Hello,

We sell teaching kits to schools and university labs from a catalogue. For our course on self-driving vehicles we need a small robot car that finds its way along a model road by camera. We expect to sell about 2,000 a year. It is a middle-priced product, and cost counts.

Students build it at a desk with screwdrivers, spanners and tweezers, and don't solder. It runs indoors on dry mats and floors. It should reach 0.2 m/s on the level, climb a 10 degree ramp and turn round in a dead end 320 mm wide without shunting to and fro. It carries two toy ducks, 20 g together. Ready to run it must fit a tray 220 mm long, 150 mm wide and 130 mm high, and weigh no more than 0.9 kg.

Our software fixes some parts. The computer is a Raspberry Pi 3 B+: 85 x 56 mm, four 2.75 mm holes on 58 x 49 mm, and a 40-pin header. Its camera board is 25 x 24 mm, with M2 holes on 21 x 12.5 mm and a 160 degree lens. It must see the floor from 150 mm ahead of the car. The software expects 135 pulses for each turn of a driven wheel, and the direction.

The cars also watch each other. Each needs coloured lights that show from the front and from behind, and a flat, upright place at the rear for our printed pattern, 100 x 40 mm.

Everything runs on 5 V and draws 8 W on average. A charge must last four hours, and an ordinary USB charger must refill it without taking the car apart. The memory card must also come out without dismantling.

Please propose a design.

Regards,
Product manager, teaching kits

# The design

**Turning round in 320 mm**

The dead end decides the layout. A car with steered front wheels, a 90 mm wheelbase and 30 degrees of lock turns its rear axle on a radius of 90 / tan 30 = 156 mm. With half its width added it sweeps at least 440 mm, so it fails. Two wheels driven at equal speeds in opposite directions turn the car about the middle of their axle. Four driven wheels would do that too, but they scrub, and four stalled motors at 0.85 A draw 3.4 A, more than a 2.4 A USB output gives. So I take two driven wheels in front and a ball caster 90 mm behind them.

The farthest point from the turning centre is then a corner of the rear pattern plate, 55 mm out and 127 mm back. That is a radius of 139 mm and a circle of 277 mm.

**What the wheels must push**

At the brief's limit of 0.92 kg with ducks, a 10 degree ramp plus rolling drag of 2% of the weight takes 0.92 x 9.81 x (0.174 + 0.02) = 1.75 N. On 64 mm wheels that is 0.028 N m each. Accelerating at 1 m/s² on the level takes less, 0.018 N m.

A size 130 brushed motor is cheap and small. I estimate 2.6 mN m at stall on 6 V. Through 45:1, with two thirds of the torque getting through, it gives 0.078 N m at the wheel, and 90 rpm. On our 5 V I expect about 0.06 N m and 69 rpm, which is 0.23 m/s. The continuous rating, about 0.03 N m, only just covers the ramp, so long climbs need a test.

The ratio comes from the 135 pulses. A six-pole magnet on the motor's rear shaft gives three periods a turn, and 3 x 45 = 135. The common 48:1 hobby gearmotor would give 144. Two bipolar Hall latches a quarter turn apart add the direction. A disc with 135 slots at the wheel would need a pitch near 1 mm, down in the dust.

So I design the gearmotor, but keep the hobby type's wheel shaft and hole pattern. Four stages of module 0.5 sit on two axes 12 mm apart: 8 to 30 teeth round the corner from the motor, 16 to 32 twice, and 12 to 36. The stepped gears are moulded, acetal against nylon where two of them mesh. The last gear is brass, because it carries the full torque through a press fit, and plastic would relax there. The shaft is free-cutting steel in plain bores of the ABS case. With 4.5 N on a wheel whose mid-plane lies 20 mm outside the middle of the outer bearing, the 3.5 mm journal sees about 16 MPa. A bent PET strap holds the motor in its cradle.

The rims are moulded in ABS, with a slit hub that grips the shaft, so a wheel pushes on and pulls off by hand at an estimated 25 N. The tyres are hollow natural rubber, stretched onto the rims.

**Three layers in 130 mm**

The gearmotors are 22 mm high and centred on the axle, so the lower deck starts 43 mm above the floor. The computer hangs upside down under the upper deck, with my add-on board below it. Spacer, computer, standoff, board and plugs take 4 + 1.4 + 12 + 1.6 + 6.5 = 25.5 mm, so the decks stand 30 mm apart. The power bank lies on top. Putting it between the decks as well, with the same clearance, would lift the camera's top from 117 to about 134 mm, over the limit.

Both decks, the motor holders, the rear bracers and the pattern plate are laser-cut from 3 mm cast acrylic. At 2,000 a year that needs no tool, and a hole can move between batches. Only the pattern plate needs a second step, on a drill press, for its four countersinks. In 3 mm aluminium the two decks alone would add about 130 g and take nearly all the mass in hand, and the computer's solder side would face metal. Acrylic cracks if a screw is forced, and so far only the caster's screws have washers. Before release the deck screws need them too, and the instructions a tightening limit found by trial. The camera mount needs a tilted plate, gussets and a foot in one piece, so it is moulded in ABS.

The bumpers are circuit boards. They carry the lamps, three in front and two behind, and their wiring, so a separate bar would only add pieces. The front one stands in slots between the decks, and the rear one is screwed to the bracers.

**Power and leads**

Four hours at 8 W is 32 Wh. Two 5 Ah cells at 3.7 V hold 37 Wh, and one would last only about two hours. I buy a 10 Ah power bank with its own protection and two outputs. One feeds the computer. The other feeds the motors and lamps, 2 x 0.85 + 0.3 = 2.0 A with both motors stalled. On a single output the computer's 0.8 A on top would pass 2.4 A.

The power bank sits on 2.5 mm rubber pads, which lift it 0.4 mm over the computer's screw heads, and one cable tie holds it. Its two leads loop round the deck's edges to the add-on board, and a second tie keeps them up off the tyres. The motor leads rise through a window in the lower deck. The camera's ribbon drops through a slot behind its mount.

The add-on board is to carry fuses, the motor bridge and a controller that switches off a stalled motor after one second. That circuit is still to be laid out, and its firmware to be written, so the stall cut-out is missed as yet. The model has only the board and its sockets.

**Building and mending**

The gearmotors and boards arrive soldered and closed. Students hang the holders in the lower deck, raise each gearmotor between its pair and bolt it. The caster, rear bumper and spacers follow. The upper deck is built up by itself, with no lead joining the two, then lowered over the front bumper and screwed down. Motor leads plug in from below, lamp leads from the sides. Wheels and power bank go on last.

**Where each target stands**

- Tray: met, 197 x 133 x 117 mm.
- Mass: met by estimate, 750 g, or 770 g with the ducks; to be weighed.
- Ducks: to be tested on the ramp; they ride on the power bank, with nothing to hold them yet. If they slide, it needs a strap or a rim on top.
- Dead end: met, 277 mm.
- 0.2 m/s: 0.23 m/s by estimate, to be tested on 5 V.
- Ramp: enough torque by estimate; grip and motor heat to be tested.
- Pulses and direction: missed as yet. The gear ratio gives 135 a turn, but the Hall latches' places at the magnet and their circuit are still to be worked out and tested. The model doesn't have them.
- Computer and camera: met, on their own hole patterns.
- View: met. The lens is 102 mm up and tilted 15 degrees down. Floor 150 mm ahead lies 34 degrees below level, 19 off its axis.
- Lights: met in place, three in front and two behind. Their feed and signal come through the add-on board, so they stay dark until its circuit is laid out.
- Pattern: met, a flat face of 110 x 49 mm. Four nylon countersunk screws lie flush in it, and the print goes on over them. Ordinary heads, 5 mm across, would stand 2.1 mm proud and need four holes in the print; steel countersunk screws could split the acrylic.
- 5 V, 8 W, four hours: to be tested. The converter must pass 86% of the cells' energy.
- Charging: met, in place at the power bank's rear.
- Memory card: met with tweezers. It lies 17 mm inside the deck's edge, and the left power lead must be pushed aside.
- No soldering by students: met. The lead between the bumpers must be threaded through the deck before its contacts go into their plugs. All screws and nuts take screwdrivers and spanners, but the two cable ties need a cutter for their ends, which the kit must include.
- Cost: not costed. Tools for our own gearmotor are the largest risk, at 4,000 a year.

Other weak spots: the lens stands 5 mm ahead of the deck's nose, so it meets a wall first; a guard must be added, as the power bank leaves no room to move the mount back. There is no stop switch; pulling the drive lead cuts the motors. The front bumper comes out only after the upper deck's two front screws.

design.py (build123d, millimetres) builds the pieces and their assembly, and ends with product, the parts list, where each made piece names the folder of its shop programs. Part 1 of 2:

FILE: design.py
"""A two-wheeled self-driving robot. x is its left, y its rear, z up; the origin lies on the floor under the axle."""
from math import acos, asin, atan2, cos, hypot, pi, radians, sin, tan

from build123d import *


# Wheels
WHEEL_D, WHEEL_W, TRACK = 64, 25, 106
AXLE_Z = WHEEL_D / 2
RIM_R, BARREL_R, FLANGE_T = 26, 22.6, 1.5
SEAT_R = 24.2  # tyre seat between the flanges
SPOKES, SPOKE_ANGLES = 5, (55, 20)
WINDOW_TIP, WINDOW_R = 9.7, 4.5
BARREL_RIB = [(BARREL_R - 0.15, 8.2), (21.8, 8), (21.7, 6.5), (BARREL_R - 0.2, 5.5)]
DIMPLE_AT, DIMPLE_D, RIM_BLEND = 5.25, 1.6, 0.6
HUB_R = 4.1
# The hub's end is slit into two jaws, which grip the smooth shaft: a wheel goes on and comes off with about 25 N, and the flats drive it
HUB_SLIT, HUB_GRIP, HUB_PRESS, HUB_PLAY = (1, 5), (0.8, 3), 0.09, 0.02  # the slit's width and depth, and the band that grips
RIM_FACE = [(0, 10.7), (3.6, 10.7), (3.9, 8.8), (6.6, 8.8), (7, 11.8), (14, 11.3), (20.5, 10.3), (23, 8.4)]
RIM_BACK = [(23, 5.6), (19.8, 7.8), (9.2, 9.2), (8.8, 6.6), (HUB_R + 0.3, 6.6)]
TYRE_WALL, TYRE_GRIP = 2.7, 0.6  # the tyre is stretched on
BEAD_R, BEAD_Z, HOLLOW_Z = SEAT_R - TYRE_GRIP, WHEEL_W / 2 - FLANGE_T - 0.27, WHEEL_W / 2 - TYRE_WALL

# Gearmotor, in its own frame: X runs rearward from the output shaft, Z outboard
GREASE = "0.4 g of PAO grease with PTFE, NLGI 2, safe for ABS, in each gear case: on all teeth, the pin, the thrust faces and both journals"
MOTOR_X = 24
CASE_H, CASE_W, CASE_NOSE, CASE_END = 22, 19, -11, 27
CASE_WALL, CASE_FLOOR, DRAFT = 1.2, 1.5, 0.6
CRADLE_END, CRADLE_W = 37, 18
MOUNT_AT, MOUNT_PITCH = 20.3, 17.5  # the hole pattern of a TT gearmotor; it leaves 0.6 of wall, which the 25 N of pulling a wheel off bend at 5 MPa
CASE_SCREWS = [(23.8, 5.4), (23.8, -5.4)]
CASE_PEGS = [(-8.6, 8.6), (-8.6, -8.6)]
CASE_CORES = [(25, 8.8), (25, -8.8)]  # keep the wall even
NOSE_TAB = 5
BEARING_BOSS, LOCATING_BOSS, COUNTERBORE = 0.9, 2, 3
LUG_AT, LUG_L, LUG_W, LUG_H, LUG_HOOK = 31, 4, 5, 1.3, 0.2
STRAP_T, STRAP_W, STRAP_R, STRAP_FROM = 0.8, 11, 1.5, 28
STRAP_PULL = 0.2  # its legs are so much too short, which draws the motor onto its seat
MODULE, PRESSURE, BACKLASH, SHIFT = 0.5, 20, 0.06, 0.3
PINION_TEETH, CROWN_TEETH, STEP_TEETH, WHEEL_TEETH, LAST_TEETH, OUTPUT_TEETH = 8, 30, 16, 32, 12, 36  # 45:1
PIN_AT = MODULE * (STEP_TEETH + WHEEL_TEETH) / 2
PIN_D, PIN_L, JOURNAL_D, RUNNING = 2, 18, 3.5, 0.2
STACK_FOOT = -4  # the gears' faces along their axes
CROWN_Z, SECOND_Z, THIRD_Z, OUTPUT_Z = (-2.8, -1.7, 1), (-1.1, 0.8, 4.7), (3.3, 4.7, 7.8), (5.2, 7.5)
CROWN_RIM = (7.3, 8.4)
# Each moulded gear's gate leaves a pip on its pinion's end: the crown gear's runs outside the third gear's hub, the second's under the output gear, the third's in a groove of the cover
CROWN_GATE, SECOND_GATE, THIRD_GATE = (3, 0.6), (2.7, 0.9), (2.1, 0.8)  # from the axis, and across
GATE_GROOVE_W, GATE_GROOVE_H = 1.2, 0.6
THRUST_GAP, THRUST_RIB = 0.05, 1.2  # a rib backs the crown gear under the pinion and keeps their contact ratio at 1.17
SHAFT_D, SHAFT_FLATS, FLATS_FROM, SHAFT_END = 5.4, 3.7, 11, 19.5  # the wheel shaft of a TT gearmotor
HUB_END = FLATS_FROM + MOTOR_X - TRACK / 2
SHAFT_FOOT, GEAR_SEAT_D, GEAR_PRESS = -7.7, 4, 0.02  # the gear's seat is knurled
CAN_D, CAN_FLATS, CAN_L, MOTOR_L, MOTOR_SHAFT = 20, 15, 20, 25, 2  # size 130 motor
FRONT_BOSS, REAR_BOSS, TAB_AT, PINION_Z = (6, 1.6), (8, 2), 7.8, (5, 9.5)
ENCODER_AT, ENCODER_BORE = CASE_END + MOTOR_L + STRAP_T, REAR_BOSS[0] + 0.05
ENCODER_T, ENCODER_SPAN, ENCODER_H, ENCODER_SOCKET = 1.2, (-15, 9), 20, -10.3
MAGNET_D, MAGNET_T, MAGNET_GAP = 15, 2.5, 1.8

# Chassis
SHEET, DECK_GAP = 3, 30
LOWER_Z = AXLE_Z + CASE_H / 2
UPPER_Z = LOWER_Z + SHEET + DECK_GAP
TOP_Z = UPPER_Z + SHEET
DECK_W, TAIL_W, NOSE_Y, SHOULDER_Y, HIP_Y, TAIL_Y = 110, 80, -65, -42.5, 72, 108
WHEEL_WELL = [(DECK_W / 2, -39), (47, -39), (42, -33), (38, -33), (38, 36), (43, 41), (DECK_W / 2, 41)]
M3_HOLE, M25_HOLE, M2_HOLE, SLOT_W, PLAY = 3.4, 2.9, 2.2, 3, 0.3
FRONT_POST, REAR_POST = (39, -39), (33, 100)
HOLDER_W, HOLDER_HEAD, HOLDER_DROP = 10, (16, 4), 13.5
NUT_WINDOW = 18
LEAD_WINDOW, LEAD_X, LEAD_Y = (40, 22), 10, 71
CASTER_Y, CASTER_PITCH, CASTER_POST, CASTER_FLANGE = 90, 38, 25, 1.2
BALL_D, SMALL_BALL_D, SMALL_BALLS = 15.875, 3, 8  # 5/8 inch ball
TIE_X, TIE_W, TIE_T, PACK_TIE_Y, LEAD_TIE_Y = 49, 2.5, 1, 33.5, -8
# Slots of the upper deck's left half, from centre to centre
DECK_SLOTS = [
    *[((x, -38), (x, -30)) for x in (50, 44.5, 30, 24, 18)],
    ((39.5, -49.5), (39.5, -45)), ((33, -52), (33, -46)), ((27, -53), (27, -46)),
    *[((x, -25), (x + 7, -18)) for x in (41, 31, 21)],
    ((40.5, -13), (46.5, -13)), ((TIE_X, -8.5), (TIE_X, -2)), ((43, -7), (43, -2)), ((37, -7), (37, -2)),
    *[((x, y), (x + 15, y)) for x in (33, 10) for y in (4.5, 11, 17.5, 24)],
    ((TIE_X, 32), (TIE_X, 42)), ((43, 31), (43, 43)), ((37.5, 31), (37.5, 43)),
    *[((x, 48), (x - 7, 55)) for x in (50, 40, 30, 20)],
    *[((x, 61), (x, 70)) for x in (49, 43, 31, 24.5, 18)],
    ((31, 76), (31, 80)), ((24.5, 76), (24.5, 80)), ((18, 76), (18, 87)),
]
SPARE_HOLE = (39, 83)

# Bumpers
BOARD_T, BUMPER_L, BUMPER_R = 1.6, 130, 3
FRONT_Y, REAR_Y = -44.5, 110.5
LAMP_Z, LAMP_X, LAMP_D, LAMP_H, LAMP_PITCH, LAMP_HOLE = 61, 59.5, 8, 11, 1.5, 0.9
EAR_R = 7
FRONT_LIFT, FRONT_FOOT = 1, 6.4
TAB_W, TOP_TAB_X = 3, 46
TAB_SLOT, TAB_SLOT_EYE = (TAB_W + PLAY, BOARD_T + 0.2), 2.3
REAR_H, REAR_DIP, REAR_DIP_W = 37, 3, 80
LAMP_IN, LAMP_OUT, LAMP_REAR = (47, 68), (-47, 68), (-48, 65)  # sockets, x and z, where fingers reach them from the sides
BRACER_L, BRACER_W, BRACER_SCREW_X, BRACER_NUT = 128, 15, 56.5, 3.5
PLATE_L, PLATE_H, PLATE_Z = 110, 49, 60
PLATE_SCREWS = [(x, y) for y in (6, -6) for x in (-25, 25)]
PLATE_SCREW_L, SINK_D, SINK_HEAD = 8, 5.5, (4.7, 1.5)  # countersunk M2.5; the head has a short upright rim

# Computer and Hut, in the computer's frame: X from the card end, Y from the video edge, Z above the parts' face
PI_L, PI_W, PI_T, PI_R, PI_SPACER = 85, 56, 1.4, 3, 4  # Raspberry Pi 3 B+
PI_HOLES = [(x, y) for x in (3.5, 61.5) for y in (3.5, 52.5)]
PI_FREE_HOLE = PI_HOLES[2]  # its screw holds only the Hut's standoff, and ends under the deck
PI_CORNER = (35.5, 34, UPPER_Z - PI_SPACER - PI_T)
PORT_FACE, NET_Y, USB_YS = 87.2, 10.25, (29, 47)
PI_CAMERA, PI_DISPLAY, PROCESSOR, NET_CHIP = (45, 11.5), (4, 28), (29, 31.5), (58, 33)
HEADER_AT, HEADER_PITCH, HEADER_ROWS, HEADER_PIN = (32.5, 52.5), 2.54, 20, 0.64
STANDOFF, STUD, STANDOFF_TAP, HEADER_SOCKET_H, HUT_L = 12, 6, 8, 8.5, 65
POWER_X, POWER_INSET = 16, 3.4  # micro-USB sockets
POWER_LEGS, POWER_PEG = [(3.875, -1.95, 1.2), (3.725, 1.85, 1.4)], (2.5, 0.8, 0.8)  # x, y and hole
LAMP_INSET, SIDE_SOCKET_FOOT = 6.3, 0.3
ZH = dict(ways=6, pitch=1.5, length=10.5, width=3.5, height=4.5, hole=0.73)  # JST ZH
PH = dict(ways=3, pitch=2, length=7.9, width=4.5, height=6, hole=0.75)  # JST PH
SOCKET_WALL, SOCKET_FLOOR, PLUG_GRIP, PLUG_PRESS = 0.6, 1, 2, 0.04

# Power bank
PACK_L, PACK_W, PACK_H, PACK_R, PACK_Y = 135, 68, 15, 7, -40.5
PAD_D, PAD_T, PADS = 8, 2.5, [(20, -14.5), (24, PACK_TIE_Y), (10, 86)]  # the middle pair takes the tie's pull
PACK_Z = TOP_Z + PAD_T + PACK_H / 2
PACK_WALL, CELL, PACK_PORT_X = 1.2, (56, 110, 6), 22
USB_A, MICRO_B = (12, 4.5), (6.85, 1.8)  # plug shells of the USB standard
USB_TONGUE = (11.1, 1.84)  # in the upper half of a USB-A socket
PLUG_OUTLET, MICRO_PLUG_L = (12, 9.5), 19

# Camera
TILT, MOUNT_Y = 15, -44.8
MOUNT_W, MOUNT_T, MOUNT_H, FOOT_W, GUSSET_T, GUSSET_H, GUSSET_L = 30, 3.4, 38.5, 48, 4, 12.5, 18.5
MOUNT_WINDOW = (21, 5, 12.5)
RIB_X, RIB_T, RIB_BACK, RIB_KNEE, RIB_H = 11.8, 2.4, 3.8, 14.5, 19.3  # behind the posts of the window
MOUNT_SCREWS = [(-20, -54), (0, -60), (20, -54)]
LENS_AT, CAMERA_HOLES, CAMERA_BOARD = 28.5, (21, 12.5), (25, 24)  # Raspberry Pi camera board
LENS_SCREWS, LENS_SCREW_D = [(-9, 0), (9, 0)], 1.6
RIBBON_W, RIBBON_T, RIBBON_Y, RIBBON_Z, RIBBON_OFF = 16, 0.3, -40.9, 62, 2.8

BOTTOM = (Align.CENTER, Align.CENTER, Align.MIN)


# Helpers

def both(x, *rest):
    """A point and its twin on the other side."""
    return [(-x, *rest), (x, *rest)]


def span(x0, x1, y0, y1, z0, z1, mode=Mode.ADD):
    """A block between six faces."""
    with Locations((x0, y0, z0)):
        Box(x1 - x0, y1 - y0, z1 - z0, align=Align.MIN, mode=mode)


def rod(places, d, z0, z1, mode=Mode.ADD):
    """Upright cylinders from z0 to z1."""
    with Locations(*[(x, y, z0) for x, y in places]):
        Cylinder(d / 2, z1 - z0, align=BOTTOM, mode=mode)


def boss(places, d, z0, z1, mode=Mode.ADD):
    """Drafted pins that are d across at z0 and narrow toward z1."""
    with Locations(*[Location((x, y, z0), (180 * (z1 < z0), 0, 0)) for x, y in places]):
        Cone(d / 2, d / 2 - abs(z1 - z0) * tan(radians(DRAFT)), abs(z1 - z0), align=BOTTOM, mode=mode)


def section(points):
    """A half section in radius and height, to be revolved about Z."""
    with BuildSketch(Plane.XZ) as sketch:
        Polygon(*points, align=None)
    return sketch.sketch


def flatted(d, flats, z):
    """A circle with two flats."""
    with BuildSketch(Plane.XY.offset(z)) as sketch:
        Circle(d / 2)
        Rectangle(d + 1, flats, mode=Mode.INTERSECT)
    return sketch.sketch


def polar(r, angle):
    return r * cos(angle), r * sin(angle)


def half_tooth(count, shift, r, backlash):
    """Half the angle that an involute tooth fills at radius r."""
    pressure = radians(PRESSURE)
    base = MODULE * count / 2 * cos(pressure)
    there = acos(base / max(r, base))
    return (pi / 2 + 2 * shift * tan(pressure) - backlash / MODULE) / count + tan(pressure) - pressure - tan(there) + there


def teeth(count, z, shift=0, turned=0, backlash=BACKLASH):
    """The outline of a spur gear at height z; a tooth points along X, or `turned` pitches from it."""
    pitch = MODULE * count / 2
    tip, root = pitch + MODULE * (1 + shift), pitch - MODULE * (1.25 - shift)
    foot = max(root, pitch * cos(radians(PRESSURE)))
    flare = 0.1 * (count >= WHEEL_TEETH)  # wheels widen toward the root
    left, right = ([polar(r, side * half_tooth(count, shift, r, backlash)) for r in (foot, (foot + tip) / 2, tip)] for side in (1, -1))
    with BuildSketch() as tooth:
        with BuildLine():
            ThreePointArc(*left)
            Line(left[2], right[2])
            ThreePointArc(*right)
            Polyline(right[0], *[polar(root - 0.1, side * (half_tooth(count, shift, foot, backlash) + flare / root)) for side in (-1, 1)], left[0])
        make_face()
    with BuildSketch(Plane.XY.offset(z)) as sketch:
        Circle(root)
        with PolarLocations(0, count, 360 * turned / count):
            add(tooth.sketch)
    return sketch.sketch


def pin_row(ways, pitch, x=0, y=0):
    return [(x + (k - (ways - 1) / 2) * pitch, y) for k in range(ways)]


def header_pins(x=0, y=0):
    """The 40 pins, from pin 1."""
    return [(a, y + side * HEADER_PITCH / 2) for a, _ in pin_row(HEADER_ROWS, HEADER_PITCH, x) for side in (-1, 1)]


def from_robot(x, y):
    """A place on the robot in the computer's frame."""
    return PI_CORNER[0] - x, y - PI_CORNER[1]


PI_SCREWS = [(PI_CORNER[0] - x, PI_CORNER[1] + y) for x, y in PI_HOLES if (x, y) != PI_FREE_HOLE]
HUT_MOTOR_SOCKETS = [from_robot(x, y) for x, y in both(LEAD_X, LEAD_Y)]
HUT_MOTOR_TURNS = (0, 180)  # pin 1 lies inboard
HUT_POWER_SOCKETS = [from_robot(x, y) for x, y in both(POWER_X, PI_CORNER[1] + POWER_INSET)]
HUT_LAMP_SOCKET = from_robot(0, PI_CORNER[1] + LAMP_INSET)
ENCODER_PINS = [(ENCODER_SOCKET, -y) for y, _ in pin_row(ZH["ways"], ZH["pitch"])]
FRONT_LAMPS, REAR_LAMPS = [(-LAMP_X, 0), (0, 0), (LAMP_X, 0)], both(LAMP_X, 0)
FRONT_SOCKETS = [(-x, z - LAMP_Z) for x, z in (LAMP_IN, LAMP_OUT)]
REAR_SOCKET = (LAMP_REAR[0], LAMP_REAR[1] - LAMP_Z)
BRACER_ZS = (LOWER_Z + SHEET, UPPER_Z - SHEET)
REAR_SCREWS = [p for z in BRACER_ZS for p in both(BRACER_SCREW_X, z + SHEET / 2 - LAMP_Z)]
REAR_STUDS = [(x, y + PLATE_Z - LAMP_Z) for x, y in PLATE_SCREWS]
MOUNT_HOLES = [(MOUNT_AT, side * MOUNT_PITCH / 2) for side in (1, -1)]
HOLDER_XS = (MOTOR_X - CASE_W / 2 - SHEET, MOTOR_X + CASE_W / 2)


# Chassis

def deck_outline(notch=()):
    """Round nose, straight sides and tapered tail."""
    side = [(DECK_W / 2, SHOULDER_Y), *notch, (DECK_W / 2, HIP_Y), (TAIL_W / 2, TAIL_Y)]
    with BuildSketch() as sketch:
        with BuildLine():
            Polyline(*side, *[(-x, y) for x, y in reversed(side)])
            ThreePointArc((-DECK_W / 2, SHOULDER_Y), (0, NOSE_Y), side[0])
        make_face()
        fillet([v for v in sketch.vertices() if v.Y > TAIL_Y - 1], 3)
        fillet([v for v in sketch.vertices() if abs(v.X) > TAIL_W / 2 and v.Y < HIP_Y + 1], 1.5)
    return sketch.sketch


def tab_slot():
    """Its ends hold a tab of the front bumper by its faces; the middle is as wide as a laser cut in this sheet must be."""
    with BuildSketch() as sketch:
        Rectangle(*TAB_SLOT)
        Circle(TAB_SLOT_EYE / 2)
    return sketch.sketch


def make_upper_deck():
    with BuildPart() as deck:
        with BuildSketch():
            add(deck_outline())
            slots = [SlotCenterPoint((side * (x0 + x1) / 2, (y0 + y1) / 2), (side * x1, y1), SLOT_W, mode=Mode.PRIVATE) for (x0, y0), (x1, y1) in DECK_SLOTS for side in (-1, 1)]
            add(slots, mode=Mode.SUBTRACT)
            with Locations((0, RIBBON_Y)):  # ribbon slot
                SlotCenterToCenter(RIBBON_W, SLOT_W, mode=Mode.SUBTRACT)
            with Locations(*both(TOP_TAB_X, FRONT_Y + BOARD_T / 2)):  # for the front bumper's tabs
                add(tab_slot(), mode=Mode.SUBTRACT)
        extrude(amount=SHEET)
        with Locations(*both(*FRONT_POST), *both(*REAR_POST), *both(*SPARE_HOLE), *MOUNT_SCREWS):
            Hole(M3_HOLE / 2)
        with Locations(*PI_SCREWS):
            Hole(M25_HOLE / 2)
    return deck.part


def make_lower_deck():
    with BuildPart() as deck:
        with BuildSketch():
            add(deck_outline(WHEEL_WELL))
            with Locations(*both(HOLDER_XS[0] + SHEET / 2, MOUNT_AT)):  # inner holders
                Rectangle(SHEET + PLAY, HOLDER_W + PLAY, mode=Mode.SUBTRACT)
            with Locations(*both(HOLDER_XS[1] + SHEET, MOUNT_AT)):  # outer holders
                Rectangle(2 * SHEET + PLAY, HOLDER_W + PLAY, mode=Mode.SUBTRACT)
            with Locations((0, MOUNT_AT)):  # room for a spanner at the upper nuts
                RectangleRounded(2 * HOLDER_XS[0], NUT_WINDOW, 1.5, mode=Mode.SUBTRACT)
            with Locations((0, LEAD_Y)):  # fingers plug the motor leads into the Hut from below
                RectangleRounded(*LEAD_WINDOW, 4, mode=Mode.SUBTRACT)
            with Locations((0, FRONT_Y + BOARD_T / 2)):
                add(tab_slot(), mode=Mode.SUBTRACT)
        extrude(amount=SHEET)
        with Locations(*both(*FRONT_POST), *both(*REAR_POST), *both(CASTER_PITCH / 2, CASTER_Y), *MOUNT_SCREWS):
            Hole(M3_HOLE / 2)
    return deck.part


def make_motor_holder():
    """A T that hangs in the lower deck; its origin lies between the gearmotor's two holes."""
    head_l, head_h = HOLDER_HEAD
    neck = CASE_H / 2 + SHEET
    half = [(HOLDER_W / 2, -HOLDER_DROP), (HOLDER_W / 2, neck), (head_l / 2, neck), (head_l / 2, neck + head_h)]  # head
    with BuildPart() as holder:
        with BuildSketch() as outline:
            Polygon(*half, *[(-x, y) for x, y in reversed(half)], align=None)
            fillet(outline.vertices().group_by(Axis.Y)[0], 2.5)
            fillet(outline.vertices().group_by(Axis.Y)[-1], 1.5)
        extrude(amount=SHEET)
        with Locations(*[(0, y) for _, y in MOUNT_HOLES]):
            Hole(M3_HOLE / 2)
    return holder.part


def make_bracer():
    """Its edge at y = 0 takes the rear bumper; two T-slots hold M3 nuts."""
    with BuildPart() as bracer:
        with BuildSketch() as outline:
            Rectangle(BRACER_L, BRACER_W, align=(Align.CENTER, Align.MAX))
            chamfer(outline.vertices().group_by(Axis.Y)[0], 2)
            with Locations(*both(BRACER_SCREW_X, 0)):
                Rectangle(3 + PLAY, 9.5, align=(Align.CENTER, Align.MAX), mode=Mode.SUBTRACT)
            with Locations(*both(BRACER_SCREW_X, -BRACER_NUT)):
                Rectangle(5.5 + PLAY, 2.4 + PLAY, align=(Align.CENTER, Align.MAX), mode=Mode.SUBTRACT)
        extrude(amount=SHEET)
        with Locations(*both(REAR_POST[0], REAR_POST[1] - REAR_Y)):
            Hole(M3_HOLE / 2)
    return bracer.part


def make_pattern_plate():
    with BuildPart() as plate:
        with BuildSketch():
            RectangleRounded(PLATE_L, PLATE_H, 1)
        extrude(amount=SHEET)
        with Locations(*[Location((x, y, 0), (180, 0, 0)) for x, y in PLATE_SCREWS]):  # sunk into the outer face, which takes the print
            CounterSinkHole(M25_HOLE / 2, SINK_D / 2, counter_sink_angle=90)
    return plate.part


# Wheel

def make_rim():
    edge, seat = WHEEL_W / 2, WHEEL_W / 2 - FLANGE_T
    flange = [(SEAT_R, seat - 0.2), (RIM_R, seat), (RIM_R, edge)]
    slit, root = HUB_SLIT[0] / 2, HUB_END + HUB_SLIT[1] - HUB_SLIT[0] / 2
    bore = [(0, 0.5, 0.5), *[(depth, -HUB_PRESS, HUB_PLAY) for depth in HUB_GRIP], (HUB_GRIP[1] + 0.5, 0.13, 0.13), (SHAFT_END - FLATS_FROM + 0.3, HUB_PLAY, HUB_PLAY)]
    with BuildPart() as rim:
        with BuildSketch(Plane.XZ) as profile:
            with BuildLine():
                Polyline(*RIM_FACE[:5])
                ThreePointArc(*RIM_FACE[4:7])
                Polyline(*RIM_FACE[6:], *RIM_BACK, (HUB_R, HUB_END), (0, HUB_END), RIM_FACE[0])
            make_face()
            fillet([profile.vertices().sort_by_distance(RIM_FACE[k])[0] for k in (1, 4)], RIM_BLEND)
        revolve(axis=Axis.Z)
        with BuildSketch(Plane.XY.offset(RIM_BACK[0][1] - 1)):
            with PolarLocations(WINDOW_TIP + 24 * cos(pi / 4), SPOKES, 180 / SPOKES):
                RectangleRounded(24, 24, WINDOW_R, rotation=45)
        extrude(amount=9, taper=-1, mode=Mode.SUBTRACT)
        with BuildSketch(Plane.XZ) as barrel:
            Polygon((BARREL_R, edge), *BARREL_RIB, (BARREL_R + 0.1, -edge), *[(r, -z) for r, z in reversed(flange)], *flange, align=None)
            fillet(barrel.vertices().sort_by_distance((BARREL_R, edge))[0], RIM_BLEND)
        revolve(axis=Axis.Z)
        boss([polar(DIMPLE_AT, 2 * pi * k / SPOKES) for k in range(SPOKES)], DIMPLE_D, RIM_FACE[2][1], RIM_FACE[2][1] - DIMPLE_D / 2, Mode.SUBTRACT)
        for k in range(SPOKES):  # ribs on the hub
            with BuildSketch(Plane.XY.offset(RIM_BACK[-1][1] + 0.5).rotated((0, 0, 360 * k / SPOKES))):
                Rectangle(8.4, 1.5, align=(Align.MIN, Align.CENTER))
            with BuildSketch(Plane.XY.offset(-8).rotated((0, 0, 360 * k / SPOKES))):
                Rectangle(3.8, 1.1, align=(Align.MIN, Align.CENTER))
            loft()
        loft([flatted(SHAFT_D + round_play, SHAFT_FLATS + flat_play, HUB_END + depth) for depth, round_play, flat_play in bore], ruled=True, mode=Mode.SUBTRACT)
        with BuildSketch(Plane.XZ):
            with BuildLine():
                Polyline((-slit, root), (-slit - 0.1, HUB_END), (slit + 0.1, HUB_END), (slit, root))
                ThreePointArc((slit, root), (0, root + slit), (-slit, root))
            make_face()
        extrude(amount=HUB_R + 1, both=True, mode=Mode.SUBTRACT)
        boss([(0, 0)], 3.5, HUB_END + 5, 8.5, Mode.SUBTRACT)
    return rim.part


def make_tyre():
    edge, seat = WHEEL_W / 2, WHEEL_W / 2 - FLANGE_T
    half = [(WHEEL_D / 2, edge), (RIM_R, edge), (RIM_R + 0.3, seat), (RIM_R, seat), (BEAD_R, BEAD_Z), (BEAD_R, seat - 2.5),
            (RIM_R, seat - 2.3), (RIM_R + 1, HOLLOW_Z), (WHEEL_D / 2 - TYRE_WALL, HOLLOW_Z)]  # beads and hollow
    with BuildPart() as tyre:
        with BuildSketch(Plane.XZ) as profile:
            Polygon(*half, *[(r, -z) for r, z in reversed(half)], align=None)
            fillet(profile.vertices().group_by(Axis.X)[-2] + profile.vertices().group_by(Axis.X)[-1], 1.5)
        revolve(axis=Axis.Z)
    return tyre.part


# Gearmotor

def case_half():
    """What the gear case and its cover share. The seam is z = 0."""
    inside = CASE_W / 2 - CASE_FLOOR
    with BuildPart() as half:
        with BuildSketch():  # the motor's cradle
            with Locations((CASE_END - 1, 0)):
                Rectangle(CRADLE_END - CASE_END + 1, CASE_H, align=(Align.MIN, Align.CENTER))
        extrude(amount=CRADLE_W / 2, taper=DRAFT)
        fillet(half.edges().group_by(Axis.Z)[-1].filter_by(Axis.X), 5)
        with BuildSketch() as outline:
            with Locations((CASE_NOSE, 0)):
                Rectangle(CASE_END - CASE_NOSE, CASE_H, align=(Align.MIN, Align.CENTER))
            fillet(outline.vertices().group_by(Axis.X)[0], 4)
        extrude(amount=CASE_W / 2, taper=DRAFT)
        with BuildSketch() as chamber:
            with Locations((CASE_NOSE + CASE_WALL, 0)):
                Rectangle(PIN_AT + 9 - CASE_NOSE - CASE_WALL, CASE_H - 2 * CASE_WALL, align=(Align.MIN, Align.CENTER))
            fillet(chamber.vertices().group_by(Axis.X)[0], 8)
            fillet(chamber.vertices().group_by(Axis.X)[-1], 9.5)
        extrude(amount=inside, taper=DRAFT, mode=Mode.SUBTRACT)
        fillet(half.edges(Select.LAST).group_by(Axis.Z)[-1], 0.5)
        with BuildSketch():  # room for the pinion
            with Locations((CASE_END - FRONT_BOSS[1], 0)):
                RectangleRounded(9, FRONT_BOSS[0] + 0.3, 0.5, align=(Align.MAX, Align.CENTER))
        extrude(amount=6, taper=DRAFT, mode=Mode.SUBTRACT)
        with BuildSketch(Plane.YZ.offset(CASE_END - 0.1)):  # the motor's seat
            Circle(FRONT_BOSS[0] / 2)
        extrude(amount=3, both=True, mode=Mode.SUBTRACT)
        with BuildSketch(Plane.YZ.offset(CASE_END).rotated((0, DRAFT, 0))):
            Circle(CAN_D / 2 + 0.05)
            Rectangle(CAN_D + 1, CAN_FLATS + 0.2, mode=Mode.INTERSECT)
        extrude(amount=CAN_L, dir=(1, 0, 0), mode=Mode.SUBTRACT)
        with BuildSketch(Plane.XZ):  # the strap's catch
            with Locations((LUG_AT, CRADLE_W / 2)):
                Polygon((0, 0), (LUG_L, 0), (0.8, LUG_H), (-LUG_HOOK, LUG_H), (0, STRAP_T), align=None)
        extrude(amount=LUG_W / 2, both=True)
        boss(MOUNT_HOLES, 3.3, 0, CASE_W / 2, Mode.SUBTRACT)
        boss(CASE_CORES, 1.8, 0, 6.5, Mode.SUBTRACT)
    return half.part


def make_gear_case():
    """The inboard half, which carries the gears; its Z points inboard."""
    inside, foot = CASE_W / 2 - CASE_FLOOR, -STACK_FOOT + THRUST_GAP
    with BuildPart() as case:
        add(case_half())
        span(CASE_NOSE - NOSE_TAB - 0.3, CASE_NOSE + 0.5, -NOSE_TAB / 2, NOSE_TAB / 2, 0, 2.5)
        rod([(CASE_NOSE - NOSE_TAB / 2 - 0.3, 0)], 3, 0, 2.5, Mode.SUBTRACT)
        boss([(0, 0)], 6.2, inside, foot)  # inner bearing
        rod([(0, 0)], JOURNAL_D + RUNNING, foot, inside, Mode.SUBTRACT)
        boss([(PIN_AT, 0)], 4.6, inside, foot)  # the pin's seat; it is shut in between two blind holes
        with BuildSketch(Plane.XY.offset(inside)):  # thrust rib
            with Locations((PIN_AT, 0)):
                Rectangle(CROWN_RIM[1] + 1.2, THRUST_RIB, align=(Align.MIN, Align.CENTER))
        extrude(amount=foot - inside, taper=DRAFT)
        rod([(PIN_AT, 0)], PIN_D - 0.03, foot, inside, Mode.SUBTRACT)
        chamfer([e for e in case.edges().filter_by(GeomType.CIRCLE) if abs(e.center().Z - foot) < 0.01 and e.radius < 2], 0.3)
        boss(CASE_PEGS, 1.3, 0, -1.8)
        boss(CASE_SCREWS, 1.8, 0, 7.5, Mode.SUBTRACT)
    return case.part


def make_gear_cover():
    """The outboard half, with the wheel's bearing."""
    inside, outside = CASE_W / 2 - CASE_FLOOR, CASE_W / 2
    with BuildPart() as cover:
        add(case_half())
        boss([(0, 0)], 8, outside, outside + BEARING_BOSS)
        boss([(0, 0)], 8, inside, OUTPUT_Z[1] + 0.1)
        rod([(0, 0)], SHAFT_D + RUNNING, 0, outside + 1, Mode.SUBTRACT)
        boss([(PIN_AT, 0)], 4, outside, outside + LOCATING_BOSS)
        rod([(PIN_AT, 0)], PIN_D + 0.05, inside, PIN_L - inside + 0.5, Mode.SUBTRACT)
        chamfer([e for e in cover.edges().filter_by(GeomType.CIRCLE) if inside - 0.5 < e.center().Z < inside + 0.01 and e.radius < 3], 0.3)
        with BuildSketch(Plane.XY.offset(inside)):  # room for the pip of the third gear's gate
            with Locations((PIN_AT, 0)):
                Circle(THIRD_GATE[0] + GATE_GROOVE_W / 2)
                Circle(THIRD_GATE[0] - GATE_GROOVE_W / 2, mode=Mode.SUBTRACT)
        extrude(amount=GATE_GROOVE_H, mode=Mode.SUBTRACT)
        boss(CASE_PEGS, 1.5, 0, 2.3, Mode.SUBTRACT)
        boss(CASE_SCREWS, 2.6, 0, outside, Mode.SUBTRACT)
        boss(CASE_SCREWS, 4.5, outside, outside - COUNTERBORE, Mode.SUBTRACT)
    return cover.part


def crown_tooth_at(r):
    """The section of a crown tooth at radius r: the rack on which the pinion rolls there."""
    rolling = r * PINION_TEETH / CROWN_TEETH
    slope = tan(acos(MODULE * PINION_TEETH / 2 * cos(radians(PRESSURE)) / rolling))
    thick = 2 * pi * r / CROWN_TEETH - 2 * rolling * half_tooth(PINION_TEETH, SHIFT, rolling, 0) - 2 * BACKLASH
    half = [(thick / 2 + (-z - rolling) * slope, z) for z in CROWN_Z[:2]]
    with BuildSketch(Plane.YZ.offset(r)) as sketch:
        Polygon(*half, *[(-y, z) for y, z in reversed(half)], align=None)
    return sketch.sketch


def make_crown_gear():
    with BuildPart() as tooth:
        loft([crown_tooth_at(r) for r in CROWN_RIM], ruled=True)
    with BuildPart() as gear:
        rod([(0, 0)], 2 * CROWN_RIM[1] + 0.2, STACK_FOOT, CROWN_Z[0])
        with PolarLocations(0, CROWN_TEETH, 180 / CROWN_TEETH):
            add(tooth.part)
        extrude(teeth(STEP_TEETH, CROWN_Z[0], turned=0.5), CROWN_Z[2] - CROWN_Z[0], dir=(0, 0, 1))
        Hole((PIN_D + RUNNING) / 2)
    return gear.part


def make_second_gear():
    """Idles on the output shaft.."""
    with BuildPart() as gear:
        extrude(teeth(WHEEL_TEETH, SECOND_Z[0]), SECOND_Z[1] - SECOND_Z[0], dir=(0, 0, 1))
        extrude(teeth(STEP_TEETH, SECOND_Z[1]), SECOND_Z[2] - SECOND_Z[1], dir=(0, 0, 1))
        boss([(0, 0)], 5.8, SECOND_Z[0], STACK_FOOT)
        Hole((JOURNAL_D + RUNNING) / 2)
    return gear.part


def make_third_gear():
    """Runs on the pin, above the crown gear.."""
    with BuildPart() as gear:
        extrude(teeth(WHEEL_TEETH, THIRD_Z[0], turned=0.5), THIRD_Z[1] - THIRD_Z[0], dir=(0, 0, 1))
        extrude(teeth(LAST_TEETH, THIRD_Z[1], SHIFT, 0.5), THIRD_Z[2] - THIRD_Z[1], dir=(0, 0, 1))
        boss([(0, 0)], 4.6, THIRD_Z[0], CROWN_Z[2] + 0.1)
        Hole((PIN_D + RUNNING) / 2)
    return gear.part


def make_output_gear():
    with BuildPart() as gear:
        extrude(teeth(OUTPUT_TEETH, OUTPUT_Z[0], -SHIFT), OUTPUT_Z[1] - OUTPUT_Z[0], dir=(0, 0, 1))
        with Locations((0, 0, OUTPUT_Z[1])):
            CounterSinkHole(GEAR_SEAT_D / 2, GEAR_SEAT_D / 2 + 0.3, counter_sink_angle=90)
    return gear.part


def make_output_shaft():
    """The gear's seat carries a straight knurl."""
    journal, seat, body = JOURNAL_D / 2, (GEAR_SEAT_D + GEAR_PRESS) / 2, SHAFT_D / 2
    with BuildPart() as shaft:
        revolve(section([(0, SHAFT_FOOT), (journal - 0.3, SHAFT_FOOT), (journal, SHAFT_FOOT + 0.3), (journal, OUTPUT_Z[0]), (seat, OUTPUT_Z[0] + 0.3),
                         (seat, OUTPUT_Z[1]), (body, OUTPUT_Z[1]), (body, SHAFT_END - 0.4), (body - 0.4, SHAFT_END), (0, SHAFT_END)]), Axis.Z)
        span(-body, body, SHAFT_FLATS / 2, body, FLATS_FROM, SHAFT_END, Mode.SUBTRACT)
        span(-body, body, -body, -SHAFT_FLATS / 2, FLATS_FROM, SHAFT_END, Mode.SUBTRACT)
    return shaft.part


def make_gear_pin():
    with BuildPart() as pin:
        Cylinder(PIN_D / 2, PIN_L, align=BOTTOM)
        chamfer(pin.edges().filter_by(GeomType.CIRCLE), 0.2)
    return pin.part


def make_motor_strap():
    """Holds the motor in its cradle."""
    leg, catch = CASE_END + MOTOR_L - STRAP_FROM, CASE_END + MOTOR_L - LUG_AT
    with BuildPart() as strap:
        with BuildSketch(Plane.XZ) as profile:
            with Locations((0, -STRAP_T)):
                Rectangle(CRADLE_W + 2 * STRAP_T, leg + STRAP_T, align=(Align.CENTER, Align.MIN))
            fillet(profile.vertices().group_by(Axis.Y)[0], STRAP_R + STRAP_T)
            RectangleRounded(CRADLE_W, 2 * leg, STRAP_R, align=(Align.CENTER, Align.MIN), mode=Mode.SUBTRACT)
        extrude(amount=STRAP_W / 2, both=True)
        Hole((REAR_BOSS[0] + PLAY) / 2)
        span(-CRADLE_W, CRADLE_W, -LUG_W / 2 - PLAY, LUG_W / 2 + PLAY, catch - LUG_L - PLAY, catch - STRAP_PULL, Mode.SUBTRACT)
    return strap.part


def make_motor_can():
    """The motor's front face is z = 0.."""
    with BuildPart() as can:
        extrude(flatted(CAN_D, CAN_FLATS, 0), -CAN_L)
        fillet(can.edges().group_by(Axis.Z)[-1], 0.8)
        extrude(flatted(CAN_D - 1.2, CAN_FLATS - 1.2, -0.8), -CAN_L, mode=Mode.SUBTRACT)
        rod([(0, 0)], FRONT_BOSS[0], 0, FRONT_BOSS[1])
        Hole(MOTOR_SHAFT / 2 + 0.02)
    return can.part


def make_motor_magnet():
    with BuildPart() as magnet:
        with BuildSketch(Plane.XY.offset(-3)):
            Circle(CAN_D / 2 - 0.6)
            Circle(6.7, mode=Mode.SUBTRACT)
            Rectangle(CAN_D, 11, align=(Align.MIN, Align.CENTER), mode=Mode.INTERSECT)
        extrude(amount=-12)
    return magnet.part


def make_motor_cap():
    """With the rear bush, two leaf brushes and their tabs."""
    with BuildPart() as cap:
        extrude(flatted(CAN_D, CAN_FLATS, -CAN_L), CAN_L - MOTOR_L)
        fillet(cap.edges().group_by(Axis.Z)[0], 1)
        rod([(0, 0)], 11, 1.5 - MOTOR_L, -CAN_L, Mode.SUBTRACT)
        rod([(0, 0)], REAR_BOSS[0], -MOTOR_L - REAR_BOSS[1], -MOTOR_L)
        Hole(MOTOR_SHAFT / 2 + 0.02)
        for side in (-1, 1):
            with Locations((side * TAB_AT, 0, -MOTOR_L - 1.5)):
                Box(0.4, 1.6, 3)
            with Locations((side * 2.15, 0, -CAN_L - 2)):
                Box(0.2, 11, 1.5)
    return cap.part


def make_motor_rotor():
    """Shaft, three wound poles and commutator."""
    with BuildPart() as rotor:
        rod([(0, 0)], MOTOR_SHAFT, CASE_END - ENCODER_AT - ENCODER_T - MAGNET_GAP - MAGNET_T - 0.5, PINION_Z[1])
        with BuildSketch(Plane.XY.offset(-4.5)):
            Circle(6.3)
            with PolarLocations(6, 3):
                Circle(2, mode=Mode.SUBTRACT)
        extrude(amount=-9)
        rod([(0, 0)], 10, -16, -2)
        rod([(0, 0)], 4, 1.6 - MOTOR_L, -0.9)
    return rotor.part


def make_motor_pinion():
    """Its teeth have their full thickness; the backlash comes off the crown gear."""
    with BuildPart() as pinion:
        extrude(teeth(PINION_TEETH, PINION_Z[0], SHIFT, backlash=0), PINION_Z[1] - PINION_Z[0], dir=(0, 0, 1))
        rod([(0, 0)], MOTOR_SHAFT, *PINION_Z, Mode.SUBTRACT)
    return pinion.part


def make_encoder_magnet():
    with BuildPart() as disc:
        Cylinder(MAGNET_D / 2, MAGNET_T, align=BOTTOM)
        Hole(MOTOR_SHAFT / 2 - 0.01)
    return disc.part


# Circuit boards

def make_encoder_board():
    """It sits on the motor's rear boss and lies on the strap. Its plug goes in toward the boss, which takes the push off the motor's tabs.."""
    with BuildPart() as board:
        with BuildSketch():
            with Locations((ENCODER_SPAN[0], 0)):
                RectangleRounded(ENCODER_SPAN[1] - ENCODER_SPAN[0], ENCODER_H, 2, align=(Align.MIN, Align.CENTER))
        extrude(amount=ENCODER_T)
        Hole(ENCODER_BORE / 2)
        with Locations((0, TAB_AT), (0, -TAB_AT)):
            Hole(0.9)
        with Locations(*ENCODER_PINS):
            Hole(ZH["hole"] / 2)
    return board.part


def bumper_outline(low, high):
    """A strip with an ear round each end lamp; y = 0 runs through the lamps."""
    with BuildSketch() as sketch:
        with Locations((0, (low + high) / 2)):
            RectangleRounded(BUMPER_L, high - low, BUMPER_R)
        with Locations(*REAR_LAMPS):
            Circle(EAR_R)
        fillet([v for v in sketch.vertices() if abs(v.X) > BUMPER_L / 2 - 0.1 and 1 < abs(v.Y) < EAR_R], 1.5)
    return sketch.sketch


def make_front_bumper():
    """It is held by three tabs, one below and two far apart above, and comes out when the upper deck's two front screws are taken out."""
    low, high = LOWER_Z + SHEET - LAMP_Z, UPPER_Z - PLAY - LAMP_Z
    with BuildPart() as board:
        with BuildSketch():
            add(bumper_outline(low + FRONT_LIFT, high))
            with Locations((0, low)):
                Rectangle(FRONT_FOOT, 2 * FRONT_LIFT, align=(Align.CENTER, Align.MIN))
            with Locations((0, low), *both(TOP_TAB_X, high)):  # tabs in both decks
                RectangleRounded(TAB_W, 2 * SHEET - 1, 0.8)
            with Locations(*both(FRONT_FOOT / 2 + 1, low + FRONT_LIFT)):
                Circle(1, mode=Mode.SUBTRACT)
            with Locations(*both(TAB_W / 2 + 0.5, low), *both(TOP_TAB_X - TAB_W / 2 - 0.5, high), *both(TOP_TAB_X + TAB_W / 2 + 0.5, high)):  # reliefs
                Circle(0.5, mode=Mode.SUBTRACT)
        extrude(amount=BOARD_T)
        with Locations(*[p for x, y in FRONT_LAMPS for p in pin_row(4, LAMP_PITCH, x, y)]):
            Hole(LAMP_HOLE / 2)
    return board.part


def make_rear_bumper():
    high = TOP_Z - LAMP_Z
    dip = [(REAR_DIP_W / 2 - 1, high - REAR_DIP), (REAR_DIP_W / 2 + 2, high)]
    with BuildPart() as board:
        with BuildSketch() as outline:
            add(bumper_outline(high - REAR_H, high))
            Polygon(*dip, *[(-x, y) for x, y in reversed(dip)], align=None, mode=Mode.SUBTRACT)
            fillet([v for v in outline.vertices() if abs(v.X) < REAR_DIP_W / 2 + 3], 2)
        extrude(amount=BOARD_T)
        with Locations(*REAR_SCREWS):
            Hole(1.6)
        with Locations(*REAR_STUDS):
            Hole(1.35)
        with Locations(*[p for x, y in REAR_LAMPS for p in pin_row(4, LAMP_PITCH, x, y)]):
            Hole(LAMP_HOLE / 2)
    return board.part


def make_hut():
    """The add-on board, to the Raspberry Pi HAT outline.."""
    with BuildPart() as board:
        with BuildSketch():
            RectangleRounded(HUT_L, PI_W, PI_R, align=Align.MIN)
        extrude(amount=BOARD_T)
        with Locations(*PI_HOLES):
            Hole(1.35)
        with Locations(*header_pins(*HEADER_AT)):
            Hole(0.5)
        with Locations(*[p for x, y in HUT_MOTOR_SOCKETS for p in pin_row(ZH["ways"], ZH["pitch"], x, y)]):
            Hole(ZH["hole"] / 2)
        with Locations(*pin_row(PH["ways"], PH["pitch"], *HUT_LAMP_SOCKET)):
            Hole(PH["hole"] / 2)
        for dx, dy, hole in [*POWER_LEGS, POWER_PEG]:
            with Locations(*[(x + side * dx, y + dy) for x, y in HUT_POWER_SOCKETS for side in (-1, 1)]):
                Hole(hole / 2)
    return board.part


# Lamps, sockets and plugs

def make_lamp():
    """An 8 mm LED with four leads."""
    with BuildPart() as lamp:
        rod([(0, 0)], LAMP_D, 0, LAMP_H - LAMP_D / 2)
        with Locations((0, 0, LAMP_H - LAMP_D / 2)):
            Sphere(LAMP_D / 2)
        rod([(0, 0)], LAMP_D + 1, 0, 1.8)
        rod(pin_row(4, LAMP_PITCH), 0.7, -BOARD_T - 0.8, 0)
    return lamp.part


def shroud(ways, pitch, length, width, height, hole):
    """A socket's housing, open toward +Z, with the slot that keys its plug."""
    with BuildPart() as housing:
        Box(length, width, height, align=BOTTOM)
        with Locations((0, 0, SOCKET_FLOOR)):
            Box(length - 2 * SOCKET_WALL, width - 2 * SOCKET_WALL, height, align=BOTTOM, mode=Mode.SUBTRACT)
        span(-pitch / 2, pitch / 2, 0, width / 2, SOCKET_FLOOR + 1, height, Mode.SUBTRACT)
    return housing.part


def make_motor_socket():
    with BuildPart() as socket:
        add(shroud(**ZH))
        rod(pin_row(ZH["ways"], ZH["pitch"]), ZH["hole"] - 0.1, -BOARD_T - 0.6, 0)
    return socket.part


def make_lamp_socket():
    """Surface-mounted, so that the bumper's outer face stays plain."""
    with BuildPart() as socket:
        add(shroud(**PH))
        Box(PH["length"] + 2, 2.4, 1, align=BOTTOM)
        with Locations(*pin_row(PH["ways"], PH["pitch"], 0, -PH["width"] / 2)):
            Box(0.5, 4, 0.3, align=BOTTOM)
    return socket.part


def side_entry(kind):
    """Where the housing lies in a socket that is open toward -Y."""
    return Location((0, -SIDE_SOCKET_FOOT, kind["width"] / 2), (90, 0, 0))


def make_side_socket(kind=PH):
    """A socket that lies on the board, open toward -Y.."""
    with BuildPart() as socket:
        with Locations(side_entry(kind)):
            add(shroud(**kind))
        span(-kind["length"] / 2, kind["length"] / 2, -SIDE_SOCKET_FOOT, 1.3, 0, kind["width"])
        rod(pin_row(kind["ways"], kind["pitch"]), kind["hole"] - 0.1, -BOARD_T - 0.6, 0)
    return socket.part


def make_plug(kind):
    """Drawn as it sits in a socket whose foot is z = 0."""
    length, width, height, pitch = kind["length"], kind["width"], kind["height"], kind["pitch"]
    with BuildPart() as plug:
        with Locations((0, 0, SOCKET_FLOOR)):
            Box(length - 2 * SOCKET_WALL + PLUG_PRESS, width - 2 * SOCKET_WALL, height - SOCKET_FLOOR, align=BOTTOM)
        chamfer(plug.edges().group_by(Axis.Z)[0], 0.3)
        span(-pitch / 2, pitch / 2, 0, width / 2, SOCKET_FLOOR + 1.2, height)
        with Locations((0, 0, height)):
            Box(length, width, PLUG_GRIP, align=BOTTOM)
    return plug.part


def make_header_socket():
    """It hangs from z = 0, the Hut's underside.."""
    with BuildPart() as socket:
        with Locations((0, 0, -HEADER_SOCKET_H)):
            Box(HEADER_ROWS * HEADER_PITCH, 2 * HEADER_PITCH, HEADER_SOCKET_H, align=BOTTOM)
        with Locations(*[(x, y, -HEADER_SOCKET_H) for x, y in header_pins()]):
            Box(HEADER_PIN, HEADER_PIN - PLUG_PRESS, 6.5, align=BOTTOM, mode=Mode.SUBTRACT)
        with Locations(*header_pins()):
            Box(HEADER_PIN, HEADER_PIN, BOARD_T + 1, align=BOTTOM)
    return socket.part


def make_power_socket(legs=True):
    """Micro-USB B, open toward -Y.."""
    mouth = -POWER_INSET - 0.8
    with BuildPart() as socket:
        span(-4.1, 4.1, mouth, 2.2, 0, 2.6)
        span(-MICRO_B[0] / 2, MICRO_B[0] / 2, mouth, mouth + 4.5, 0.4, 0.4 + MICRO_B[1] - PLUG_PRESS, Mode.SUBTRACT)
        for dx, dy, hole in POWER_LEGS * legs:
            rod(both(dx, dy), hole - 0.5, -BOARD_T, 0.3)
    return socket.part


def make_power_plug():
    """Micro-USB B."""
    with BuildPart() as plug:
        span(-5.25, 5.25, -15, -1, -3.25, 3.25)
        fillet(plug.edges().filter_by(Axis.Y), 2)
        span(-MICRO_B[0] / 2, MICRO_B[0] / 2, -1, 4.5, -MICRO_B[1] / 2, MICRO_B[1] / 2)
        with BuildSketch(Plane.XZ.offset(15)):
            Circle(2.6)
        extrude(amount=MICRO_PLUG_L - 15)
    return plug.part


def make_pack_plug():
    """USB-A, angled: the lead leaves toward -X, and the socket's tongue enters above the insulator. The power bank's end is y = 0."""
    with BuildPart() as plug:
        span(-8, 8, 0.5, 15, -3.5, 3.5)
        fillet(plug.edges().filter_by(Axis.Z), 1.5)
        for y in (2.5, 4.5):  # grip
            for z in (-3.5, 3):
                span(-8, 8, y, y + 1, z, z + 0.5, Mode.SUBTRACT)
        span(-USB_A[0] / 2, USB_A[0] / 2, -9, 0.5, -USB_A[1] / 2, USB_A[1] / 2)
        span(-USB_A[0] / 2 + 0.3, USB_A[0] / 2 - 0.3, -9, -0.3, 0, USB_A[1] / 2 - 0.3, Mode.SUBTRACT)
        with BuildSketch(Plane.YZ.offset(-PLUG_OUTLET[0])):
            with Locations((PLUG_OUTLET[1], 0)):
                RectangleRounded(6, 6, 1.5)
        extrude(amount=PLUG_OUTLET[0] - 8)
    return plug.part


def make_left_pack_plug():
    """The other hand: the same way up, with its lead toward +X.."""
    with BuildPart() as plug:
        add(make_pack_plug())
        mirror(about=Plane.YZ, mode=Mode.REPLACE)
    return plug.part


# Computer

NET_LEGS = [(-17 + 2.5 * (k % 2), 1.5 * k - 5.25) for k in range(8)]
USB_LEGS = [(x, y) for x in (-15, -12.4) for y in (-3.5, -1, 1, 3.5)]


def make_computer_board():
    with BuildPart() as board:
        with BuildSketch():
            RectangleRounded(PI_L, PI_W, PI_R, align=Align.MIN)
        extrude(amount=-PI_T)
        with Locations(*PI_HOLES):
            Hole(2.75 / 2)
        with Locations(*[(PORT_FACE + x, at + y) for at, legs in [(NET_Y, NET_LEGS), *[(at, USB_LEGS) for at in USB_YS]] for x, y in legs]):
            Hole(0.4)
        with Locations(*header_pins(*HEADER_AT)):
            Hole(0.5)
        span(1.5, 13, PI_W / 2 - 6.2, PI_W / 2 + 6.2, -PI_T - 1.4, -PI_T)  # card holder
        span(1.5, 12.5, PI_W / 2 - 5.5, PI_W / 2 + 5.5, -PI_T - 1.1, -PI_T - 0.3 - PLUG_PRESS, Mode.SUBTRACT)
    return board.part


def make_chip(size):
    with BuildPart() as chip:
        Box(size, size, 1.2, align=BOTTOM)
    return chip.part


def make_heat_sink(size, fins):
    with BuildPart() as sink:
        Box(size, size, 1.5, align=BOTTOM)
        with GridLocations((size - 1) / (fins - 1), 0, fins, 1):
            Box(1, size, 6, align=BOTTOM)
    return sink.part


def make_memory_card():
    with BuildPart() as card:
        Box(15, 11, 0.8, align=(Align.MAX, Align.CENTER, Align.MIN))  # microSD
    return card.part

def make_network_socket():
    """RJ45, open toward +X at x = 0."""
    with BuildPart() as socket:
        span(-21.2, 0, -8, 8, 0, 13.5)
        span(-14, 0, -5.9, 5.9, 4, 11.3, Mode.SUBTRACT)
        span(-14, 0, -3.1, 3.1, 1.2, 4, Mode.SUBTRACT)
        for y in (-5.9, 5.6):  # the shield's fingers
            span(-3.8, 0, y, y + 0.3, 5.6, 7.7)
        for y in (-8, 8):  # the shield's seams
            with BuildSketch(Plane.XZ.offset(y)):
                with Locations((-14.3, 13.5)):
                    Trapezoid(13.4, 3.6, 45, rotation=180, align=(Align.CENTER, Align.MIN))
                    Trapezoid(12.8, 3.4, 45, rotation=180, align=(Align.CENTER, Align.MIN), mode=Mode.SUBTRACT)
                with Locations((-16.4, 0)):
                    Rectangle(0.2, 10, align=(Align.CENTER, Align.MIN))
            extrude(amount=0.2, both=True, mode=Mode.SUBTRACT)
        rod(NET_LEGS, 0.8, -PI_T - 2, 0)
    return socket.part


def make_usb_socket():
    """Two USB-A sockets, one above the other, open toward +X at x = 0."""
    with BuildPart() as socket:
        span(-17.3, 0, -6.7, 6.7, 0, 15.4)
        span(-0.4, 0.3, -7.4, 7.4, 1.5, 14.4)
        span(-0.4, 0.3, -5.8, 5.8, 0.1, 16.1)
        for z in (1.2, 9.8):
            span(-9, 1, -6.25, 6.25, z, z + 5.1, Mode.SUBTRACT)
            span(-9, -0.6, -5.5, 5.5, z + 2.7, z + 4.5)
        rod(USB_LEGS, 0.8, -PI_T - 2, 0)
    return socket.part


def make_video_socket():
    with BuildPart() as socket:
        span(-7.5, 7.5, -1.5, 10.5, 0, 6.2)
        span(-7, 7, -1.5, 6, 1.1, 5.7, Mode.SUBTRACT)
    return socket.part


def make_audio_socket():
    with BuildPart() as socket:
        span(-3.5, 3.5, 0, 12.5, 0, 6)
        with BuildSketch(Plane.XZ):
            with Locations((0, 3)):
                Circle(2.9)
                Circle(1.8, mode=Mode.SUBTRACT)
        extrude(amount=2.5)
    return socket.part


def make_ribbon_socket():
    with BuildPart() as socket:
        Box(4, 22, 5.5, align=BOTTOM)
        span(-RIBBON_T / 2, RIBBON_T / 2 - PLUG_PRESS, -RIBBON_W / 2, RIBBON_W / 2, 2, 5.5, Mode.SUBTRACT)
    return socket.part


def make_pin_header():
    with BuildPart() as header:
        Box(HEADER_ROWS * HEADER_PITCH, 2 * HEADER_PITCH, 2.5, align=BOTTOM)
        with Locations(*[(x, y, -PI_T - 1.2) for x, y in header_pins()]):
            Box(HEADER_PIN, HEADER_PIN, PI_T + 9.7, align=BOTTOM)
    return header.part


# Camera

def make_camera_mount():
    """Z runs up the plate, the way it leaves the mould; the origin lies on the deck at the plate's face."""
    lean = tan(radians(DRAFT))
    deck = Plane.XY.rotated((-TILT - DRAFT, 0, 0))
    width, low, high = MOUNT_WINDOW
    with BuildPart() as ribs:
        with BuildSketch(Plane((0, 0, 0), deck.y_dir, deck.x_dir)):
            Polygon((2, 0), (RIB_BACK, 0), (RIB_BACK, RIB_KNEE), (2 - RIB_H * tan(radians(TILT)), RIB_H), align=None)
        extrude(amount=MOUNT_W / 2, both=True)
        with BuildSketch(Plane.XZ.offset(-1)):
            with Locations(*both(RIB_X, 0)):
                Rectangle(RIB_T, 2 * MOUNT_H)
        extrude(amount=-8, taper=DRAFT, mode=Mode.INTERSECT)
    with BuildPart() as mount:
        with BuildSketch(deck):
            with Locations((0, -MOUNT_Y)):
                add(deck_outline())
            Rectangle(FOOT_W, 60, mode=Mode.INTERSECT)
        extrude(amount=SHEET, dir=deck.z_dir)
        with BuildSketch(Plane.XY.offset(-2)):
            with Locations((0, MOUNT_T / 2)):
                Rectangle(MOUNT_W + 4 * lean, MOUNT_T + 4 * lean)
        extrude(amount=MOUNT_H + 2, taper=DRAFT)
        fillet(mount.edges().group_by(Axis.Z)[-1].filter_by(Axis.Y), 1)
        for side in (-1, 1):
            for z, toe in ((0, -GUSSET_L), (GUSSET_H, GUSSET_H * lean)):
                with BuildSketch(Plane.XY.offset(z)):
                    with Locations((side * (MOUNT_W - GUSSET_T) / 2, toe)):
                        Rectangle(GUSSET_T - 2 * z * lean, 1 - toe, align=(Align.CENTER, Align.MIN))
            loft()
        split(bisect_by=deck, keep=Keep.TOP)
        split(bisect_by=Plane((0, MOUNT_T, 0), (1, 0, 0), (0, 1, lean)), keep=Keep.BOTTOM)
        add(ribs.part)
        with BuildSketch(Plane.XZ.offset(-MOUNT_T)):
            with Locations((0, (low + high) / 2)):
                RectangleRounded(width, high - low, 0.8)
        extrude(amount=MOUNT_T, taper=1, mode=Mode.SUBTRACT)
        with BuildSketch(Plane.XZ.offset(-MOUNT_T)):
            with Locations((0, LENS_AT)):
                with GridLocations(*CAMERA_HOLES, 2, 2):
                    Circle(M2_HOLE / 2)
        extrude(amount=MOUNT_T, mode=Mode.SUBTRACT)
        with BuildSketch(deck):
            with Locations(*[(x, y - MOUNT_Y) for x, y in MOUNT_SCREWS]):
                Circle(M3_HOLE / 2)
        extrude(amount=SHEET, mode=Mode.SUBTRACT)
    return mount.part


CAMERA_TOP = CAMERA_HOLES[1] / 2 + 2


def make_camera_board():
    """The origin lies on the lens's axis."""
    with BuildPart() as board:
        with BuildSketch():
            with Locations((0, CAMERA_TOP)):
                RectangleRounded(*CAMERA_BOARD, 2, align=(Align.CENTER, Align.MAX))
        extrude(amount=BOARD_T)
        with GridLocations(*CAMERA_HOLES, 2, 2):
            Hole(M2_HOLE / 2)
        with Locations(*[Location((x, y, 0), (180, 0, 0)) for x, y in LENS_SCREWS]):
            CounterSinkHole(0.9, 1.5, counter_sink_angle=90)
        span(-4, 4, -4, 4, BOARD_T, BOARD_T + 1)  # image sensor
    return board.part


def make_lens_holder():
    with BuildPart() as holder:
        with BuildSketch():
            Rectangle(14, 14)
            SlotOverall(22, 4)
        extrude(amount=3.5)
        rod([(0, 0)], 13.8, 3.5, 8.5)
        rod([(0, 0)], 12, 0, 8.5, Mode.SUBTRACT)  # M12 x 0.5 lens mount
        rod(LENS_SCREWS, LENS_SCREW_D, 0, 3.5, Mode.SUBTRACT)
    return holder.part


def make_lens_screw():
    """Countersunk into the back of the camera board.."""
    with BuildPart() as screw:
        revolve(section([(0, 0), (1.5, 0), (LENS_SCREW_D / 2, 0.7), (LENS_SCREW_D / 2, 4), (0, 4)]), Axis.Z)
        for size in ((1.6, 0.4), (0.4, 1.6)):
            Box(*size, 0.6, align=BOTTOM, mode=Mode.SUBTRACT)
    return screw.part


def make_lens():
    with BuildPart() as lens:
        revolve(section([(4.3, 3), (6, 3), (6, 9.5), (6.8, 9.5), (6.8, 15.3), (4.3, 15.3), (4.3, 14.3), (4.8, 14.3), (4.8, 4), (4.3, 4)]), Axis.Z)
        fillet(lens.edges().group_by(Axis.Z)[-1].sort_by(SortBy.RADIUS)[-1], 2)
    return lens.part


def make_lens_glass():
    with BuildPart() as glass:
        with BuildSketch(Plane.XZ):
            with BuildLine():
                Polyline((0, 16.2), (0, 4), (4.8, 4), (4.8, 14.3), (4.3, 14.3), (4.3, 15.3))
                RadiusArc((4.3, 15.3), (0, 16.2), -10.7)
            make_face()
        revolve(axis=Axis.Z)
    return glass.part


def make_camera_socket():
    low, slot = CAMERA_TOP - CAMERA_BOARD[1] + 0.7, RIBBON_OFF - BOARD_T
    with BuildPart() as socket:
        span(-11, 11, low, low + 5.5, 0, 3.2)
        span(-RIBBON_W / 2, RIBBON_W / 2, low, low + 3.5, slot - RIBBON_T / 2, slot + RIBBON_T / 2 - PLUG_PRESS, Mode.SUBTRACT)
    return socket.part


def on_mount(up, out):
    """y and z of a point so far up the mount's face and so far in front of it."""
    return MOUNT_Y - up * sin(radians(TILT)) - out * cos(radians(TILT)), TOP_Z + up * cos(radians(TILT)) - out * sin(radians(TILT))


def make_ribbon():
    """15 ways, 150 long: back through the mount, down the deck's slot, through a loop of slack, folded once and up into the computer."""
    socket_x, socket_y = PI_CORNER[0] - PI_CAMERA[0], PI_CORNER[1] + PI_CAMERA[1]
    half, under_deck, turn = RIBBON_W / 2, UPPER_Z - 2.5, on_mount(8, RIBBON_OFF)
    midway = (under_deck + RIBBON_Z) / 2
    with BuildPart() as ribbon:
        with BuildLine(Plane.YZ) as run:
            FilletPolyline(on_mount(LENS_AT - 12, RIBBON_OFF), turn, (RIBBON_Y, turn[1] + 2), (RIBBON_Y, under_deck),
                           (18, under_deck), (18, midway), (11.5, midway), (11.5, RIBBON_Z), (socket_y - half, RIBBON_Z), radius=2.5)
        with BuildSketch(Plane.XZ.offset(half - socket_y)):
            with Locations((0, RIBBON_Z)):
                Rectangle(RIBBON_W, RIBBON_T)
        sweep(path=run.wire())
        with BuildSketch(Plane.XY.offset(RIBBON_Z - RIBBON_T / 2)):
            Polygon((-half, socket_y - half), (half, socket_y - half), (-half, socket_y + half), align=None)
        extrude(amount=2 * RIBBON_T)
        with BuildLine(Plane.XZ.offset(-socket_y)) as rise:
            FilletPolyline((-half, RIBBON_Z + RIBBON_T), (socket_x, RIBBON_Z + RIBBON_T), (socket_x, PI_CORNER[2] - 2.2), radius=1.2)
        with BuildSketch(Plane.YZ.offset(-half)):
            with Locations((socket_y, RIBBON_Z + RIBBON_T)):
                Rectangle(RIBBON_W, RIBBON_T)
        sweep(path=rise.wire())
    return ribbon.part


# Power bank: the origin is the middle of its front end

def pack_section(inset, y):
    with BuildSketch(Plane.XZ.offset(-y)) as sketch:
        RectangleRounded(PACK_W - 2 * inset, PACK_H - 2 * inset, PACK_R - inset)
    return sketch.sketch


PORT_L, PORT_WALL = 10, 0.6


def make_pack_shell():
    with BuildPart() as shell:
        extrude(pack_section(0, 0), PACK_L, dir=(0, 1, 0))
        extrude(pack_section(PACK_WALL, PACK_WALL), PACK_L, dir=(0, 1, 0), mode=Mode.SUBTRACT)
    return shell.part


def make_pack_end():
    with BuildPart() as end:
        extrude(pack_section(PACK_WALL, PACK_L - PACK_WALL), PACK_WALL, dir=(0, 1, 0))
        with Locations(*both(PACK_PORT_X, PACK_L, 0)):
            Box(USB_A[0] + 2 * PORT_WALL, PORT_L, USB_A[1] + 2 * PORT_WALL, mode=Mode.SUBTRACT)
        with Locations((0, PACK_L, -1.5)):  # charging inlet
            Box(8, PORT_L, 3, mode=Mode.SUBTRACT)
    return end.part


def make_pack_cell():
    """A 5 Ah pouch cell.."""
    with BuildPart() as cell:
        Box(*CELL, align=(Align.CENTER, Align.MIN, Align.MIN))
        fillet(cell.edges().filter_by(Axis.Y), 1.5)
    return cell.part
